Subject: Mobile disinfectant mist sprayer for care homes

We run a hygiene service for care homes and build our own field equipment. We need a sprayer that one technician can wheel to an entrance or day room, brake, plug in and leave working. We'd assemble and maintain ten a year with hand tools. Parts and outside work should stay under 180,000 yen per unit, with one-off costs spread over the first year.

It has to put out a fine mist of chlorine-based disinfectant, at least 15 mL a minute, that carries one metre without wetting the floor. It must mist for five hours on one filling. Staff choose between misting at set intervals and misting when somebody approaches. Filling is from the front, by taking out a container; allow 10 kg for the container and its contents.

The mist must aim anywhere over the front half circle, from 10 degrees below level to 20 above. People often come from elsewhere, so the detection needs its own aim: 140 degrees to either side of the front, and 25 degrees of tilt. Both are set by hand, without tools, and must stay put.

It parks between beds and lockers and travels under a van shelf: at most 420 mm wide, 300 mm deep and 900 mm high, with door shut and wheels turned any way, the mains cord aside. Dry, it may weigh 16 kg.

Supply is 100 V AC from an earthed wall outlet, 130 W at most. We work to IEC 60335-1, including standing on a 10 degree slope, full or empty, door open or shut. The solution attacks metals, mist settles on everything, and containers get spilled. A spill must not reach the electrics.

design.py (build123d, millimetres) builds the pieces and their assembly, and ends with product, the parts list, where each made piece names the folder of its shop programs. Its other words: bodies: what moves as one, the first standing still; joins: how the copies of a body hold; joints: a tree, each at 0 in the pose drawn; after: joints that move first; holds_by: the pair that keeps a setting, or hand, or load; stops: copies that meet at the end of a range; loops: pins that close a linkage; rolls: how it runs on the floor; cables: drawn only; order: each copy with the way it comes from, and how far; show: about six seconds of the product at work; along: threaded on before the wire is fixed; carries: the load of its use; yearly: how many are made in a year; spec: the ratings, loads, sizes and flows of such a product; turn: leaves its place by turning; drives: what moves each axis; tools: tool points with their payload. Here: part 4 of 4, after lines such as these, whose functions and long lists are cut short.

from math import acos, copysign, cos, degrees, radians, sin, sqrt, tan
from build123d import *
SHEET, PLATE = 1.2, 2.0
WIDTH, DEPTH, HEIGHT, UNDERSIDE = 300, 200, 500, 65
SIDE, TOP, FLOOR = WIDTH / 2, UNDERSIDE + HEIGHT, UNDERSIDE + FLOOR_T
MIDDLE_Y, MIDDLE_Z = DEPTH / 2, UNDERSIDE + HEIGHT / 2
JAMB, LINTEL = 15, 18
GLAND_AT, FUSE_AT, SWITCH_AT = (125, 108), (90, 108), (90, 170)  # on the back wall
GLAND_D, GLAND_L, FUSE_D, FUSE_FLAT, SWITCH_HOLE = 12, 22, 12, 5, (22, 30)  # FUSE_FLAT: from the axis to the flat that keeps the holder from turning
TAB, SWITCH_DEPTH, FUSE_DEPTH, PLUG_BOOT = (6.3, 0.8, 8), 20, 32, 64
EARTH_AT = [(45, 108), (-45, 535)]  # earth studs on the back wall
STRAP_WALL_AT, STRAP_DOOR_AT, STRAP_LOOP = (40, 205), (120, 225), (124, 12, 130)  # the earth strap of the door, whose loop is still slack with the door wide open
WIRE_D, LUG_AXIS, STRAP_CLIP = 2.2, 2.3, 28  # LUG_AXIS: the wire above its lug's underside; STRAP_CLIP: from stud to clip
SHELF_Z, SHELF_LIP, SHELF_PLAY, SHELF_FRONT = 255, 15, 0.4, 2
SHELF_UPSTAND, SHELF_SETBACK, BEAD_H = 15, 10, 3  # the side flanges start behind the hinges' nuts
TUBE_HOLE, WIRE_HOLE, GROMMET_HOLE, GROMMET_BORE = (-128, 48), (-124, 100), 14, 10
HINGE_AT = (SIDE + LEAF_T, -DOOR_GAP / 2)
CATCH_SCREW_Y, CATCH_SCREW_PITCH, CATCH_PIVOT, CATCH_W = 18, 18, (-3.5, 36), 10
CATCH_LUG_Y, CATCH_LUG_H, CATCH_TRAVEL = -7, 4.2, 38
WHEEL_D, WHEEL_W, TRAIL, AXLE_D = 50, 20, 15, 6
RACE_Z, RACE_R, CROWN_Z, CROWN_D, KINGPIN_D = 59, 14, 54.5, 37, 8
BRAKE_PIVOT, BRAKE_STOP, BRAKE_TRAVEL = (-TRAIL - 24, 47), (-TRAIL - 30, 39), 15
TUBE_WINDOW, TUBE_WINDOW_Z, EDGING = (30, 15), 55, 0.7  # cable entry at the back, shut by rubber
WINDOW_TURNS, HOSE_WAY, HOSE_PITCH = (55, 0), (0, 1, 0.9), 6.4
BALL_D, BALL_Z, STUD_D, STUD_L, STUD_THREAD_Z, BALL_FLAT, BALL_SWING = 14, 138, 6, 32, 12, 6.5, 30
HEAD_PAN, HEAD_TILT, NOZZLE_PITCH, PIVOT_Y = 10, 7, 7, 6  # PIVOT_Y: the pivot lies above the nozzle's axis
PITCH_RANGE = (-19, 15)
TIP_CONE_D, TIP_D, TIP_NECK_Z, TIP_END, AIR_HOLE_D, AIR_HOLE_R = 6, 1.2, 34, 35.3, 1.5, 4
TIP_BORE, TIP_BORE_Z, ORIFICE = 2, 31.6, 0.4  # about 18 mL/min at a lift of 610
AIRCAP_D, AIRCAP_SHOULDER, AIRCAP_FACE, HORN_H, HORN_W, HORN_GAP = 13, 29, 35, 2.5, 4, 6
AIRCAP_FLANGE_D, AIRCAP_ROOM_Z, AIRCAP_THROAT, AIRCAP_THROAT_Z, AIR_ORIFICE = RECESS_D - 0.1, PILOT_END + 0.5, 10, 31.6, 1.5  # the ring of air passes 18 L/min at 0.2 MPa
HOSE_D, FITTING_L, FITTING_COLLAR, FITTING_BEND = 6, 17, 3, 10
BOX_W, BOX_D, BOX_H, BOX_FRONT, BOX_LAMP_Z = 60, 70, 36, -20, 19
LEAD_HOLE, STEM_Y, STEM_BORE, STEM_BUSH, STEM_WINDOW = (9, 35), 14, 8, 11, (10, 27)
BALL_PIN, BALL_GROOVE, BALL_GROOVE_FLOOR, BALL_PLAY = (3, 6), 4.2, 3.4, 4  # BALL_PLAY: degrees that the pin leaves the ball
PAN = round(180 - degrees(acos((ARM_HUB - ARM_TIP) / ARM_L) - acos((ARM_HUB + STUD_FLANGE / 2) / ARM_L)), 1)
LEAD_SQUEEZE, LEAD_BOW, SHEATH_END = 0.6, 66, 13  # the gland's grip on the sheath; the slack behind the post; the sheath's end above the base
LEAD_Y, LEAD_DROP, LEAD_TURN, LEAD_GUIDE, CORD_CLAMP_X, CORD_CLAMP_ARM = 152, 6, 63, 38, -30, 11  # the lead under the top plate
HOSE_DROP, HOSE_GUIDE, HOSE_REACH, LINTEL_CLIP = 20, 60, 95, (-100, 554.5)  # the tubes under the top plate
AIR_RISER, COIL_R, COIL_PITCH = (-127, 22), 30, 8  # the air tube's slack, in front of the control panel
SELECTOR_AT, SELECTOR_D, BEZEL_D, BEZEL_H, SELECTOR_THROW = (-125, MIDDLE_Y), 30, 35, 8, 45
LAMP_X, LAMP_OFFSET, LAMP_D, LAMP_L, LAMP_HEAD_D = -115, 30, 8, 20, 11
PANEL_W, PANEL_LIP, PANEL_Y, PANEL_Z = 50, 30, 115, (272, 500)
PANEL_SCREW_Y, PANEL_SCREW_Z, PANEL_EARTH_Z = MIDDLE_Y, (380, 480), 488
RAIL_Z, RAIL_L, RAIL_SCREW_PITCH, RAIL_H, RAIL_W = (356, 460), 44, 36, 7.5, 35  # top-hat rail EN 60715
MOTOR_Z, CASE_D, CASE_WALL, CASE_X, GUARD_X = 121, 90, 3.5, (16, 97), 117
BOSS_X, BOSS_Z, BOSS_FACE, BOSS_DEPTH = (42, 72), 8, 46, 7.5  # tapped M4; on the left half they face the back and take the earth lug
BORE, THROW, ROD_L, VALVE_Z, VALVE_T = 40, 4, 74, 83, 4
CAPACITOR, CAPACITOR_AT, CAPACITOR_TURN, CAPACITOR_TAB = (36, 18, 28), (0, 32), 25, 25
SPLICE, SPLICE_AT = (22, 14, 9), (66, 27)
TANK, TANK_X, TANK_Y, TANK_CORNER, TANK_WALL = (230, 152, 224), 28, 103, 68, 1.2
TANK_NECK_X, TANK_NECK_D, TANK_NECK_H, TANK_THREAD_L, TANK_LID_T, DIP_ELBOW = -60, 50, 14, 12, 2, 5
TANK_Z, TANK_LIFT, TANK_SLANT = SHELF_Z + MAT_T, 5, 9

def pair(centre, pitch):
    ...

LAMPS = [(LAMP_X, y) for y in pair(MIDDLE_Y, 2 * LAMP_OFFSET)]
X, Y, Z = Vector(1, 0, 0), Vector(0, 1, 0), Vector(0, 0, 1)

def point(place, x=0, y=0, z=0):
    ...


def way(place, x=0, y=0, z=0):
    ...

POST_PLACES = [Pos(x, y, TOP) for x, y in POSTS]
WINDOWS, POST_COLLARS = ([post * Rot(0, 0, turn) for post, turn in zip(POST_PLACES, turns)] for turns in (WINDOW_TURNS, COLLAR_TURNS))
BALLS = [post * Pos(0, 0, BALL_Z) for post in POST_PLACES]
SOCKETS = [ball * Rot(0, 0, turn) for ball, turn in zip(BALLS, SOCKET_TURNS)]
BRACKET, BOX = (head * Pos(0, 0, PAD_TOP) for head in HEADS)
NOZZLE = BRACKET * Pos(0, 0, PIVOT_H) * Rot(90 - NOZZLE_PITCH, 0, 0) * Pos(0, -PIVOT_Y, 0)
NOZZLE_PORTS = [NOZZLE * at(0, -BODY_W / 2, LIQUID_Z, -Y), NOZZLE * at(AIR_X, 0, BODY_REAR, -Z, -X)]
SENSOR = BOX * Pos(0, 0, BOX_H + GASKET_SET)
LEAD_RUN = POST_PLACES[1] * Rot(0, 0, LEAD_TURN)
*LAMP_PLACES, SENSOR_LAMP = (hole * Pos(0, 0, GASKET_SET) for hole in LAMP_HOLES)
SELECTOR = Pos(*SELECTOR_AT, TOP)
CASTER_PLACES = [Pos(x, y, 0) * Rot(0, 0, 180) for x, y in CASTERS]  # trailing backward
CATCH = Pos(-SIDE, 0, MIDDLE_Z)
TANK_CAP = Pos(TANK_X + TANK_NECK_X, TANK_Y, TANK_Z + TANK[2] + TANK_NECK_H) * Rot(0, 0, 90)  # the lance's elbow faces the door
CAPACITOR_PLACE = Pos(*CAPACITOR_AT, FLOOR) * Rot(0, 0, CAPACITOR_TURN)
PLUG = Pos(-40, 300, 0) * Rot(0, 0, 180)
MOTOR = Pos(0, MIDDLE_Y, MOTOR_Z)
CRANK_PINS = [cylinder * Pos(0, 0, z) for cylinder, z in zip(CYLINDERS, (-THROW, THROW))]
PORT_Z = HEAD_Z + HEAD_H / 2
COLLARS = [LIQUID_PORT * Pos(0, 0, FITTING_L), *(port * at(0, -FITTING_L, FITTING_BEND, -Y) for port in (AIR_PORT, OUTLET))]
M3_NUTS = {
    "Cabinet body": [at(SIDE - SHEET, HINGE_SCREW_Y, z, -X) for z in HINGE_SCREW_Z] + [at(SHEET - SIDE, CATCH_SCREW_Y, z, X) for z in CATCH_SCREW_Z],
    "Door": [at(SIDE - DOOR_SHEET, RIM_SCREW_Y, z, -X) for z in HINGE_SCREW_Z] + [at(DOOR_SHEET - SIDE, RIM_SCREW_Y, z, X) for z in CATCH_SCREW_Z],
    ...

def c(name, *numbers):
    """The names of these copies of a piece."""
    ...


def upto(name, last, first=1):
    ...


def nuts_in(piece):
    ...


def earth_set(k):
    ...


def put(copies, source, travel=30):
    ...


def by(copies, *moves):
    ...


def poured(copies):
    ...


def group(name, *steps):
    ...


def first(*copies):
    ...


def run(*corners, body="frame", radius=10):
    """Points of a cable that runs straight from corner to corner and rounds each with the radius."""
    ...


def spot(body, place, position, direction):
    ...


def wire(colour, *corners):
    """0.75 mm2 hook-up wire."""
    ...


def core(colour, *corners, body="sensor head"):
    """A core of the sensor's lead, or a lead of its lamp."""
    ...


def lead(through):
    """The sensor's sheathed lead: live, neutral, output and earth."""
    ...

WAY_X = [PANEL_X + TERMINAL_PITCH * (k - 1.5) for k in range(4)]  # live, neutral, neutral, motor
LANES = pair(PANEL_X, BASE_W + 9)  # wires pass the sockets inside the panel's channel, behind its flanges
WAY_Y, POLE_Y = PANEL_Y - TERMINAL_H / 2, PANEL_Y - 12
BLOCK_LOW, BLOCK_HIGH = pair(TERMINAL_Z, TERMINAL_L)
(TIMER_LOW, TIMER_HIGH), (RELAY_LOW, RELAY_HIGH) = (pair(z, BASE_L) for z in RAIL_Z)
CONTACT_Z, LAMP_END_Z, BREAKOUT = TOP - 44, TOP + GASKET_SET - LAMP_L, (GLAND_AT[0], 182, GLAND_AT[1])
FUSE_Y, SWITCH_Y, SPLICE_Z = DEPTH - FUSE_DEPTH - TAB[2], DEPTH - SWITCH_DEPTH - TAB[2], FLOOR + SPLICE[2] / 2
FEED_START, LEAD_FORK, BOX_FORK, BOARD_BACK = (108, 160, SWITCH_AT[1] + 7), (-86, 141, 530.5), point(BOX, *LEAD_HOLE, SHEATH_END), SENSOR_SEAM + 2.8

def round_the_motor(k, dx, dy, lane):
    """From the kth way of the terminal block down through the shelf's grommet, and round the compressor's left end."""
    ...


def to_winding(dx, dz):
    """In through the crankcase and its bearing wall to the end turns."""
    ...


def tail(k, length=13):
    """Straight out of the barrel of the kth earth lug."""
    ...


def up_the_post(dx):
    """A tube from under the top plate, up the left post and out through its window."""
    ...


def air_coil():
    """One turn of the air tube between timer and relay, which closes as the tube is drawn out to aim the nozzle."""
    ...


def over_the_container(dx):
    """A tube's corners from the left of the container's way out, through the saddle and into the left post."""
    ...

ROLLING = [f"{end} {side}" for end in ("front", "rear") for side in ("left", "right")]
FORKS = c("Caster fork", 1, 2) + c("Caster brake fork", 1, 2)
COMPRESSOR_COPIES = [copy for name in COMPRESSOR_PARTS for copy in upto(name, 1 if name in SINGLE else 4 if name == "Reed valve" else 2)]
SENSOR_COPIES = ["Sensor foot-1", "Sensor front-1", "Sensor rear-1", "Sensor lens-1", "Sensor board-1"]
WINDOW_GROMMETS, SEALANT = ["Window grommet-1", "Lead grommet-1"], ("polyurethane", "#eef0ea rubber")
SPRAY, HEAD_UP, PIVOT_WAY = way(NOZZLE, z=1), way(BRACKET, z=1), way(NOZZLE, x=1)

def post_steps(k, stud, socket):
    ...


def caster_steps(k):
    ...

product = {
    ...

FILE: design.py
    "joins": [
        ["Cabinet body-1", "Floor plate-1", "weld"], ["Cabinet body-1", "Top plate-1", "weld"], ["Bracket web-1", "Nozzle bracket-1", "weld"],  # TIG, ground flush
        ["Shelf rim-1", "Shelf-1", "weld"],  # TIG, tight all round
        ["Shelf-1", "Cabinet body-1", "weld"],  # spot welds along the upstand, which also earth the shelf
        *[[stud, "Door-1", "weld"] for stud in upto("Pane stud", 4)], ["Clamp stud-1", "Top plate-1", "weld"], ["Stop stud-1", "Sensor base-1", "weld"],  # stud welds
        *[[f"Earth stud-{k}", f"{piece}-1", "weld"] for k, piece in enumerate(("Cabinet body", "Cabinet body", "Sensor base", "Control panel", "Cabinet body", "Door", "Sensor box"), 1)],
        *[[nut, f"{piece}-1", "press"] for piece in M3_NUTS for nut in nuts_in(piece)],
        *[[nut, "Floor plate-1", "press"] for nut in upto("Clinch nut M5", 16)], ["Ball pin-1", "Sensor socket-1", "press"],
        *[[nut, "Top plate-1", "press"] for nut in upto("Clinch nut M4", 6)],
        *[[nut, f"Pipe clip-{k + 1}", "press"] for k, nut in enumerate(upto("Clinch nut M4", 10, 7))],
        *[[f"Pipe clip-{k + 1}", f"Upright-{k // 2 + 1}", "clamp"] for k in range(4)],
        *[[f"Elbow-{k}", pipe, "clamp"] for k in (1, 2) for pipe in (f"Upright-{k}", "Handle bar-1")],
        *[[f"{a}-{k}", f"{b}-{k}", "glue"] for a, b in (("Post tube", "Post flange"), ("Post collar", "Post tube"), ("Pipe cap", "Upright")) for k in (1, 2)],
        ["Title label-1", "Door-1", "glue"], ["Text label-1", "Door-1", "glue"], ["Side label-1", "Cabinet body-1", "glue"], ["Lift label-1", "Cabinet body-1", "glue"], ["Splice-1", "Floor plate-1", "glue"],  # self-adhesive
        *[[stuck, "Top plate-1", "glue"] for stuck in upto("Legend label", 2) + upto("Cable clip", 2) + ["Tube saddle-1"]],
        ["Strap clip-1", "Cabinet body-1", "glue"], ["Strap clip-2", "Door-1", "glue"], ["Container mat-1", "Shelf-1", "glue"],
        *[[bead, wall, "glue"] for name, count, wall in (("Shelf seal", 2, "Cabinet body-1"), ("Pipe seal", 2, "Top plate-1"), ("Box seal", 4, "Sensor box-1")) for bead in upto(name, count)],
        *[[f"{grommet}-{k}", sheet, "snap"] for grommet, sheet in (("Grommet", "Shelf-1"), ("Post grommet", "Top plate-1")) for k in (1, 2)],
        *[[grommet, f"Post tube-{k}", "snap"] for k, grommet in enumerate(WINDOW_GROMMETS, 1)],
        ["Timer socket-1", "Rail-1", "snap"], ["Relay socket-1", "Rail-2", "snap"], ["Main switch-1", "Cabinet body-1", "snap"],
        *[[insert, "Nozzle body-1", "press"] for insert in upto("Port insert", 2)],  # set warm, so that the plastic fills the knurl
        *[[sleeve, "Main switch-1" if k < 4 else "Fuse holder-1", "press"] for k, sleeve in enumerate(upto("Tab sleeve", 6))],  # shrunk over the soldered wires
        ["Container-1", "Container mat-1", "rests"],
    ],
    "joints": [
        {"name": "catch", "type": "hinge", "on": "frame", "moves": "catch", "at": point(CATCH, *CATCH_PIVOT), "axis": [0, 0, -1], "range": [0, CATCH_TRAVEL], "holds_by": ["Catch lever-1", "Catch base-1"]},
        {"name": "door", "type": "hinge", "on": "frame", "moves": "door", "at": [*HINGE_AT, MIDDLE_Z], "axis": [0, 0, 1], "range": [0, 180], "after": {"catch": 30}, "holds_by": "hand"},
        {"name": "selector", "type": "hinge", "on": "frame", "moves": "selector", "at": point(SELECTOR), "axis": [0, 0, 1], "range": [-SELECTOR_THROW, SELECTOR_THROW],
         "holds_by": ["Selector knob-1", "Selector body-1"]},
        {"name": "nozzle aim", "type": "ball", "on": "frame", "moves": "nozzle head", "at": point(BALLS[0]), "axis": [0, 0, 1],
         "range": {"tilt": [1 - BALL_SWING, BALL_SWING - 1], "lean": [-BALL_SWING - HEAD_TILT, 5], "turn": [-180, 180]}, "holds_by": ["Ball stud-1", "Ball seat-1"]},
        {"name": "nozzle pitch", "type": "hinge", "on": "nozzle head", "moves": "nozzle", "at": point(NOZZLE, y=PIVOT_Y), "axis": way(NOZZLE, x=-1), "range": list(PITCH_RANGE),
         "holds_by": ["Nozzle body-1", "Nozzle bracket-1"]},
        {"name": "sensor aim", "type": "ball", "on": "frame", "moves": "sensor ball", "at": point(BALLS[1]), "axis": [0, 0, 1],
         "range": {"tilt": [-BALL_SWING, BALL_SWING], "lean": [-BALL_SWING, BALL_SWING], "turn": [-BALL_PLAY, BALL_PLAY]}, "holds_by": ["Sensor stud-1", "Ball seat-2"]},
        {"name": "sensor pan", "type": "hinge", "on": "sensor ball", "moves": "sensor head", "at": point(BOX), "axis": [0, 0, 1], "range": [-PAN, PAN],
         "holds_by": ["Platform pad-2", "Sensor base-1"]},
        {"name": "compressor", "type": "hinge", "on": "frame", "moves": "crank", "at": point(MOTOR), "axis": [1, 0, 0]},
        *[{"name": f"{side} rod", "type": "hinge", "on": "crank", "moves": f"{side} piston", "at": point(pin), "axis": [1, 0, 0]} for side, pin in zip(("left", "right"), CRANK_PINS)],
        *[{"name": f"{name} swivel", "type": "hinge", "on": "frame", "moves": f"{name} fork", "at": point(place, z=RACE_Z), "axis": [0, 0, 1]} for name, place in zip(ROLLING, CASTER_PLACES)],
        *[{"name": f"{name} wheel", "type": "hinge", "on": f"{name} fork", "moves": f"{name} wheel", "at": point(place, 0, -TRAIL, WHEEL_D / 2), "axis": [1, 0, 0]}
          for name, place in zip(ROLLING, CASTER_PLACES)],
        *[{"name": f"{name} brake", "type": "hinge", "on": f"{name} fork", "moves": f"{name} pedal", "at": point(place, 0, *BRAKE_PIVOT), "axis": way(place, x=1), "range": [0, BRAKE_TRAVEL],
           "holds_by": [f"Brake pedal-{k + 1}", FORKS[k + 2]]} for k, (name, place) in enumerate(zip(ROLLING[2:], CASTER_PLACES[2:]))],
    ],
    "stops": [
        {"joint": "door", "at": 180, "between": ["Hinge door leaf-1", "Hinge cabinet leaf-1"]},  # the end of the hinges' travel, and no stop to lean on
        *[{"joint": "selector", "at": end, "between": ["Selector knob-1", "Selector body-1"]} for end in (-SELECTOR_THROW, SELECTOR_THROW)],
        *[{"joint": "sensor pan", "at": end, "between": ["Stop stud-1", "Stop arm-1"]} for end in (-PAN, PAN)],
        {"joint": "nozzle pitch", "at": PITCH_RANGE[0], "between": ["Nozzle ring-1", "Nozzle bracket-1"]},
        {"joint": "nozzle pitch", "at": PITCH_RANGE[1], "between": ["Nozzle body-1", "Bracket web-1"]},
    ],
    "loops": [{"between": ["frame", f"{side} piston"], "type": "slot", "at": point(pin, z=ROD_L), "axis": [1, 0, 0], "along": [0, 0, 1]} for side, pin in zip(("left", "right"), CRANK_PINS)],
    "rolls": {"along": [0, 1, 0], "wheels": [[f"{name} wheel", f"Caster wheel-{k + 1}"] for k, name in enumerate(ROLLING)]},
    # 75 W at the shaft at 1,450 rpm; two pistons of 40 x 8 sweep 29 L/min
    "drives": [{"joint": "compressor", "by": ["Motor stator-1", "Motor rotor-1"], "rated": 0.5, "peak": 0.9, "speed": 8700, "brake": False}],
    "tools": [{"on": "Air cap-1", "at": point(NOZZLE, z=TIP_END), "payload_kg": 0}, {"on": "Shelf-1", "at": [TANK_X, TANK_Y, SHELF_Z], "payload_kg": 10}],
    "carries": [{"on": ["Shelf-1"], "newtons": 100}],
    # One rail: 100 V AC, 1.6 A running and 4 A starting, from the plug's 15 mA earth-leakage breaker through the 3 A slow fuse and the two-pole switch to the terminal block.
    # The selector feeds either the timer and the red lamp, or the sensor and the green lamp; its middle position feeds neither and so stops the mist.
    # The sensor's four-core lead brings its output to the relay's coil and to the lamp under its lens.
    # The relay's change-over contact (10 A) feeds the compressor: at rest from the timer's contact, pulled in from the selector's sensor side.
    # The red wire reaches the main winding and, through the capacitor, the auxiliary one; the black wire is their neutral. The fans turn on the motor's shaft.
    # Cabinet, control panel, door, and the base and cover of the sensor's box are each earthed at a stud that is masked from the coat, the compressor at a screw
    # in its crankcase, the shelf by its welds. The compressor's earth lead is 380 long and lies in a loop behind it: both its ends are made
    # and undone with the compressor standing before the cabinet.
    # The sensor's lead is gripped at both ends, by the gland in the base and by the P-clip under the top; its bow behind the post takes up the head's pan.
    # The air runs in 6 x 4 nylon tube that bears 1 MPa at 100 C, behind a relief valve at 0.25 MPa; the liquid in 6 x 4 polyethylene.
    # Both tubes hang left of the container's way out; the liquid's loop lies behind the jamb, and pays out until the container stands on the ground.
    # Loop and coil feed the tubes through saddle and post as the nozzle is aimed.
    "cables": [
        {"d": 6.4, "finish": "white plastic", "through": run(point(PLUG, -PLUG_BOOT, 0, 12), (60, 300, 12), (GLAND_AT[0] + 10, 277, 12), (GLAND_AT[0], 265, GLAND_AT[1]), BREAKOUT, radius=24)},
        wire("red", BREAKOUT, (GLAND_AT[0], FUSE_Y - 11, FUSE_AT[1] - 3), (FUSE_AT[0], FUSE_Y - 11, FUSE_AT[1] - 3), (FUSE_AT[0], FUSE_Y, FUSE_AT[1] - 3)),
        wire("red", (FUSE_AT[0], FUSE_Y, FUSE_AT[1] + 3), (FUSE_AT[0], FUSE_Y - 11, FUSE_AT[1] + 3), (SWITCH_AT[0] + 5, FUSE_Y - 11, SWITCH_AT[1] - 7), (SWITCH_AT[0] + 5, SWITCH_Y, SWITCH_AT[1] - 7)),
        wire("black", BREAKOUT, (GLAND_AT[0], 160, GLAND_AT[1] + 3), (SWITCH_AT[0] - 5, 158, SWITCH_AT[1] - 7), (SWITCH_AT[0] - 5, SWITCH_Y, SWITCH_AT[1] - 7)),
        wire("green", BREAKOUT, (GLAND_AT[0], 170, GLAND_AT[1]), (GLAND_AT[0], 170, 86), (72, 178, 86), *tail(7)[::-1]),
        wire("green", *tail(0), (-72, 190, 100), (-72, 180, FLOOR + 3), (50, 176, FLOOR + 3), (50, 160, MOTOR_Z + BOSS_Z), *tail(10)[::-1]),
        *[wire(colour, (SWITCH_AT[0] + dx, SWITCH_Y, SWITCH_AT[1] + 7), (SWITCH_AT[0] + dx, FEED_START[1], FEED_START[2]), FEED_START) for colour, dx in (("red", 5), ("black", -5))],
        {"d": 5.5, "finish": "black rubber", "through": run(FEED_START, (128, *FEED_START[1:]), (128, 62, 172), (120, 30, 105), (100, SPLICE_AT[1], SPLICE_Z), (SPLICE_AT[0] + SPLICE[0] / 2, SPLICE_AT[1], SPLICE_Z), radius=19)},
        wire("red", *round_the_motor(0, -2, 2, 0), (-20, 56, SPLICE_Z), (39, 57, SPLICE_Z), (42, SPLICE_AT[1] + 3, SPLICE_Z), (SPLICE_AT[0] - SPLICE[0] / 2, SPLICE_AT[1] + 3, SPLICE_Z)),
        wire("black", *round_the_motor(1, 2, 2, 2.5), (-19, 53, SPLICE_Z), (36, 54, SPLICE_Z), (39, SPLICE_AT[1] - 3, SPLICE_Z), (SPLICE_AT[0] - SPLICE[0] / 2, SPLICE_AT[1] - 3, SPLICE_Z)),
        wire("red", (WAY_X[0], WAY_Y, BLOCK_HIGH), (WAY_X[0], WAY_Y, 305), (LANES[0], 93, 316), (LANES[0], 93, 496), (-137, 95, 508), (-137, 95, CONTACT_Z)),
        wire("red", (-142, 93, CONTACT_Z), (-142, 89, CONTACT_Z - 13), (-142, 111, CONTACT_Z - 13), (-142, 107, CONTACT_Z)),  # the selector's two contacts share the live
        wire("black", (WAY_X[2], WAY_Y, BLOCK_HIGH), (WAY_X[2], WAY_Y, BLOCK_HIGH + 5), (WAY_X[2], POLE_Y, TIMER_LOW - 5), (WAY_X[2], POLE_Y, TIMER_LOW)),
        wire("black", (WAY_X[0], POLE_Y, TIMER_HIGH), (WAY_X[0], POLE_Y, RELAY_LOW)),
        wire("red", (WAY_X[1], POLE_Y, TIMER_HIGH), (WAY_X[1], POLE_Y, RELAY_LOW)),
        wire("red", (WAY_X[3], POLE_Y, RELAY_LOW), (WAY_X[3], POLE_Y, 417), (LANES[1], 95, 405), (LANES[1], 95, 316), (WAY_X[3], WAY_Y, 305), (WAY_X[3], WAY_Y, BLOCK_HIGH)),
        wire("red", (-110, 107, CONTACT_Z), (-110, 107, 514), (LANES[1], 104, 503), (LANES[1], 104, 410), (WAY_X[2], POLE_Y, 400), (WAY_X[2], POLE_Y, TIMER_HIGH)),
        wire("red", (WAY_X[1], 94, CONTACT_Z), (WAY_X[1], 94, CONTACT_Z - 6), (WAY_X[1], POLE_Y, RELAY_HIGH + 6), (WAY_X[1], POLE_Y, RELAY_HIGH)),
        *[wire("red", (LAMP_X - 2, y, LAMP_END_Z), (LAMP_X - 2, y, 531), (LAMP_X - 2, face, 531)) for (_, y), face in zip(LAMPS, pair(MIDDLE_Y, 27))],
        *[wire("black", (LAMP_X + 2, y, LAMP_END_Z), (LAMP_X + 2, y, 513), (x, POLE_Y, 513), (x, POLE_Y, RELAY_HIGH)) for (_, y), x in zip(LAMPS, (WAY_X[0], WAY_X[3]))],
        wire("red", *round_the_motor(3, -2, -2, 5), point(CAPACITOR_PLACE, -32, 0, 6), point(CAPACITOR_PLACE, -CAPACITOR[0] / 2, 0, 6)),
        wire("black", *round_the_motor(2, 2, -2, 7.5), (-28, 14, 82), (30, 20, 88), *to_winding(1.3, -1.3)),
        wire("red", point(CAPACITOR_PLACE, CAPACITOR[0] / 2, -4, 16), point(CAPACITOR_PLACE, 36, -4, 16), *to_winding(-1.3, -1.3)),
        wire("#b98a2c", point(CAPACITOR_PLACE, CAPACITOR[0] / 2, 4, 22), point(CAPACITOR_PLACE, 28, 4, 22), *to_winding(0, 1.3)),
        *[core(colour, (WAY_X[k], POLE_Y, RELAY_HIGH), (WAY_X[k], POLE_Y, 508), (-96 + 2 * k, 134 - 2 * k, 512), LEAD_FORK, body="frame") for k, colour in ((1, "red"), (2, "white"), (3, "black"))],
        wire("green", LEAD_FORK, (-68, 165, EARTH_AT[1][1]), *tail(1, 10)[::-1]),
        wire("green", *tail(3), (-97, 150, PANEL_EARTH_Z), (-72, 180, PANEL_EARTH_Z), *tail(8)[::-1]),
        {"d": WIRE_D, "finish": "green plastic", "through": run(*tail(5, 20), body="door") + spot("frame", Pos(*STRAP_LOOP), (0, 0, 0), (0.3, 1, 0)) + run(*tail(4, 20)[::-1])},
        lead(run(LEAD_FORK, *[(x, y, TOP - SHEET - LEAD_DROP) for x, y in ((-62, LEAD_Y), (0, LEAD_Y), (20, 184), (62, 184))],
                 *[point(LEAD_RUN, x, 0, z) for x, z in ((LEAD_GUIDE + 18, -SHEET - LEAD_DROP), (-3.5, -SHEET - LEAD_DROP), (-3.5, 14))], radius=18)
             + run(*[point(WINDOWS[1], 0, y, z) for y, z in ((-7, TUBE_WINDOW_Z - 21), (-7, TUBE_WINDOW_Z), (20, TUBE_WINDOW_Z))], radius=18)
             + spot("frame", WINDOWS[1], (-6, LEAD_BOW, 82), (0, 0, 1)) + run(point(BOX, *LEAD_HOLE, -GLAND_L), BOX_FORK, body="sensor head")),
        *[core(colour, BOX_FORK, point(BOX, *LEAD_HOLE, SHEATH_END + 6), point(BOX, dx, STEM_Y + dy, 26), point(SENSOR, dx, STEM_Y + dy, 22), point(SENSOR, 2 * dx, BOARD_BACK, 22))
          for colour, dx, dy in (("red", 1.9, 1.6), ("white", 0, 2.6), ("black", -1.9, 1.6))],
        core("green", BOX_FORK, *[point(BOX, *corner) for corner in ((*LEAD_HOLE, 26), (22, 31, 26), (20, 20, 14), (11, 17, 14))], *tail(2, 5)[::-1]),  # slack, so that the earth parts last
        core("green", *tail(9, 6), point(BOX, -22, -13, 12), point(BOX, -22, -13, 27), *tail(6, 3)[::-1]),
        *[core(colour, point(SENSOR_LAMP, 2 * side, 0, -LAMP_L), point(BOX, 2.6 * side, STEM_Y - 1, BOX_LAMP_Z), point(SENSOR, 2.6 * side, STEM_Y - 1, 16), point(SENSOR, 2.6 * side, -2, 16),
               point(SENSOR, 8 * side, BOARD_BACK, 13)) for colour, side in (("red", 1), ("black", -1))],
        {"d": HOSE_D, "finish": "black plastic", "through": run(point(COLLARS[2], z=FITTING_COLLAR), (*TUBE_HOLE, MOTOR_Z + PORT_Z), (*TUBE_HOLE, 275), (*AIR_RISER, 330), (*AIR_RISER, RAIL_Z[0]), radius=20)
         + air_coil()[:-1] + run(air_coil()[-1][1], *over_the_container(HOSE_PITCH / 2), radius=20) + up_the_post(HOSE_PITCH / 2)
         + spot("frame", POST_PLACES[0], (-19, 19, 108), (0, 0.15, 1)) + spot("nozzle head", BRACKET, (-8, 29, 45), (0.05, 0, 1)) + spot("nozzle", COLLARS[1], (0, 0, FITTING_COLLAR), (0, 0, -1))},
        {"d": HOSE_D, "finish": "black plastic", "through": run(point(TANK_CAP, -FITTING_L, 0, TANK_LID_T + DIP_ELBOW), point(TANK_CAP, -40, 0, TANK_LID_T + DIP_ELBOW), (-44, SHEET + LEAD_DROP, LINTEL_CLIP[1]),
                                                                (-143, SHEET + LEAD_DROP, LINTEL_CLIP[1]), (-143, 8, 263), (-112, 41, 263), (-121, 14, 345), *over_the_container(-HOSE_PITCH / 2), radius=19)
         + up_the_post(-HOSE_PITCH / 2) + spot("frame", POST_PLACES[0], (-20, 8, 108), (-0.1, -0.2, 1)) + spot("nozzle head", BRACKET, (-22.5, -5, 18), (0.1, -0.25, 1))
         + spot("nozzle", COLLARS[0], (0, 0, FITTING_COLLAR), (0, 0, -1))},
    ],
    # The cabinet with its shelf, and the nozzle bracket, are welded and coated, with their threads masked, before any other piece goes on; the coat is no step here
    "order": [
        first("Floor plate-1"), put(upto("Clinch nut M5", 16), Z),
        group("shelf", first("Shelf-1"), put(nuts_in("Shelf")[:2], X), put(nuts_in("Shelf")[2:], -X), put(["Shelf rim-1"], Z)),
        group("body", first("Cabinet body-1"), put(nuts_in("Cabinet body")[:4], -X, 5), put(nuts_in("Cabinet body")[4:], X, 5),
              put(["@shelf"], -Z, SHELF_Z + SHELF_UPSTAND - UNDERSIDE), put(c("Shelf screw", 1, 2), -X), put(c("Shelf screw", 3, 4), X),  # straight in through the open end, along the walls
              put(upto("Earth stud", 2), -Y), put(["Earth stud-5"], -X)),
        put(["@body"], Z),
        group("top", first("Top plate-1"), put(upto("Clinch nut M4", 6), -Z), put(["Clamp stud-1"], -Z)),
        put(["@top"], Z),
        *[step for k in (1, 2, 3, 4) for step in caster_steps(k)],
        poured(upto("Shelf seal", 2)), put([*upto("Grommet", 2), "Container mat-1"], Z),
        put(["Cord gland-1", "Fuse holder-1", "Main switch-1"], Y, 45), put(["Gland nut-1", "Fuse holder nut-1"], -Y, 45), put(upto("Tab sleeve", 6), -Y, 210),
        put(["Mains plug-1"], Z), put(["Cable clip-1", "Cord clamp-1"], -Z, 20), put(["Clamp nut-1"], -Z, 20), put(["Strap clip-1"], -X, 20),
        put(c("Earth lug", 8, 9), -Y, 210), *[put([copy], -Y, 210) for k in (1, 2) for copy in earth_set(k)[1:]], *[put([copy], -X, 20) for copy in earth_set(5)[1:]],
        group("compressor", first(*COMPRESSOR_COPIES), put(upto("Rubber mount", 4), -Z), put(upto("Foot screw", 4), Z, 15), *[put([copy], Y) for copy in ("Earth lug-11", "Earth washer-8", "Earth screw-1")]),
        by(["@compressor"], (0, 0, 3.5), (0, -DEPTH, 0)), put(upto("Mount screw", 4), -Z, 10),
        put(["Capacitor-1", "Splice-1"], -Y, 60), put(["Capacitor screw-1"], -Z), put(["Capacitor nut-1"], Z),
        *[step for k in (1, 2, 3, 4) for step in (group(f"clip {k}", first(f"Pipe clip-{k}"), put(c("Clinch nut M4", k + 6), -Y)), put([f"@clip {k}"], -Y, DEPTH + 10),
                                                  put(c("Clip screw", k), Y))],  # each screw holds its clip loosely, and is drawn tight once the upright is in
        put(upto("Upright", 2), Z, 320), poured(upto("Pipe seal", 2)),
        group("selector", first("Selector body-1", "Selector knob-1"), put(["Selector gasket-1"], Z)),
        by(["@selector"], (0, 0, -45), (30, 0, 0), (0, -DEPTH, 0)), put(["Selector bezel-1"], Z),
        put(upto("Lamp gasket", 2), Z), put(["Green lamp-1", "Red lamp-1"], Z), by(c("Lamp nut", 1, 2), (0, 0, -25), (30, 0, 0), (0, -DEPTH, 0)),
        *[by([copy], (0, 2, -2), (0, 0, -30), (0, -DEPTH, 0)) for copy in ("Tube saddle-1", "Cable clip-2")],
        group("panel", first("Control panel-1"), put(nuts_in("Control panel")[:2], X, 10), put(nuts_in("Control panel")[2:], Y), *[put([copy], Y) for copy in earth_set(4)],
              put([*upto("Rail", 2), "Terminal block-1"], -Y, 40), put([*upto("Rail screw", 4), *upto("Terminal screw", 2)], -Y, 40)),
        by(["@panel"], (JAMB + 5, 0, 0), (0, -PANEL_Y - 20, 0)), put(upto("Panel screw", 2), -X),
        *[by([f"{name} socket-1", f"{name}-1"], (0, -PANEL_LIP, 0), (JAMB, 0, 0), (0, -PANEL_Y, 0)) for name in ("Timer", "Relay")],
        *post_steps(1, "Ball stud-1", "Ball socket-1"),
        group("pinned socket", first("Sensor socket-1"), put(["Ball pin-1"], way(SOCKETS[1], x=-1), 10)), *post_steps(2, "Sensor stud-1", "@pinned socket"),
        group("tip", first("Liquid tip-1"), put(["Tip gasket-1"], way(NOZZLE, z=-1), 10)), group("cap", first("Air cap-1"), put(["Cap gasket-1"], way(NOZZLE, z=-1), 10)),
        group("nozzle", first("Nozzle body-1"), *[put(c(name, k), way(port, z=1)) for name in ("Port insert", "Port gasket") for k, port in enumerate(NOZZLE_PORTS, 1)],
              put(["@tip"], SPRAY), put(["@cap"], SPRAY), put(["Nozzle ring-1"], SPRAY),
              put(["Pivot stud-1"], PIVOT_WAY), put(["Liquid fitting-1", "Liquid collar-1"], way(NOZZLE, y=-1)), put(["Air fitting-1", "Air collar-1"], way(NOZZLE, z=-1))),
        group("bracket", first("Nozzle bracket-1"), put(["Bracket web-1"], way(BRACKET, y=1))), put(["@bracket"], HEAD_UP), put(["Head nut-1"], HEAD_UP),
        put(["@nozzle"], way(NOZZLE, x=-1), 40), put(["Pivot washer-1"], PIVOT_WAY), put(["Wing nut-1"], PIVOT_WAY),
        group("sensor base", first("Sensor base-1"), put(nuts_in("Sensor base")[:2], X, 10), put(nuts_in("Sensor base")[2:], -X, 10), put(["Stop stud-1"], Z),
              *[put([copy], Z) for copy in ("Earth stud-3", "Earth lug-10", *earth_set(3)[1:])], put(["Cord grip-1"], -Z), put(["Gland nut-2"], Z)),
        put(["@sensor base"], Z), put(["Stop arm-1"], Z), put(["Sensor lock nut-1"], Z),
        group("sensor", first("Sensor box-1"), put(nuts_in("Sensor box"), -Z, 40), *[put([copy], -Z, 40) for copy in earth_set(7)], poured(upto("Box seal", 4)),
              put(["Lamp gasket-3"], -Y), put(["Green lamp-2"], -Y), put(["Lamp nut-3"], Y, 22), put(["Foot gasket-1"], Z), put(SENSOR_COPIES, Z), put(upto("Sensor screw", 2), Z, 12)),
        put(["@sensor"], Z), put(c("Box screw", 1, 2), -X), put(c("Box screw", 3, 4), X),
        group("handle", first("Handle bar-1"), put(["Elbow-1"], -X), put(["Elbow-2"], X), put(upto("Elbow nut", 2), Y)),
        put(["@handle"], Z), put(upto("Elbow screw", 2), -Y, 25), put(upto("Pipe cap", 2), Z),
        group("container", first("Container-1", "Container label-1"), put(["Container cap-1", "Dip tube-1", "Valve ball-1", "Strainer-1"], Z, 290)),
        by(["@container"], (0, 0, TANK_LIFT), (-DEPTH * tan(radians(TANK_SLANT)), -DEPTH, 0)),
        group("door", first("Door-1"), put(nuts_in("Door")[:4], -X), put(nuts_in("Door")[4:], X), put(upto("Pane stud", 4), Y), *[put([copy], Y) for copy in earth_set(6)], put(["Pane-1"], Y),
              put(upto("Pane washer", 4), Y), put(upto("Pane nut", 4), Y), put(["Strap clip-2"], Y), put(["Catch keeper-1"], -X), put(c("Catch screw", 3, 4), -X),
              put(["Title label-1", "Text label-1"], -Y)),
        *[put([f"Hinge cabinet leaf-{k}", f"Hinge door leaf-{k}"], X) for k in (1, 2)], put(upto("Hinge screw", 4), X),
        put(["@door"], -Y), put(upto("Hinge screw", 8, 5), X),
        put(["Catch base-1", "Catch lever-1"], -X), put(c("Catch screw", 1, 2), -X),
        put(["Side label-1"], X), put(["Lift label-1"], Y), put(upto("Legend label", 2), Z),
    ],
    "show": [
        {"move": {"roll": -250}, "seconds": 1.2},
        {"move": {**{f"{name} swivel": 100 for name in ROLLING}, **{f"{name} brake": BRAKE_TRAVEL for name in ROLLING[2:]}}, "seconds": 0.6},
        {"move": {"nozzle aim.turn": 35, "nozzle pitch": -18, "sensor pan": -30, "sensor aim.tilt": 12}, "seconds": 1},
        {"move": {"selector": SELECTOR_THROW, "catch": 30}, "seconds": 0.5},
        {"light": True, "seconds": 0.3},
        {"move": {"door": 115}, "seconds": 1},
        {"move": {"compressor": 1440}, "seconds": 1.6, "steady": True},
    ],
    "spec": {"grams": 14600, "size": [None, None, 900], "volts": 100, "watts": 130,
             "flows": [{"of": "air", "bar": 2, "in": point(COLLARS[1], z=-2), "out": point(NOZZLE, (TIP_D + AIR_ORIFICE) / 4, 0, AIRCAP_FACE - 0.2)},
                       {"of": "water", "bar": 0.1, "in": point(COLLARS[0], z=-2), "out": point(NOZZLE, z=TIP_END - 0.2), "bore": ORIFICE}]},  # disinfectant solution, drawn up by the jet's suction
}
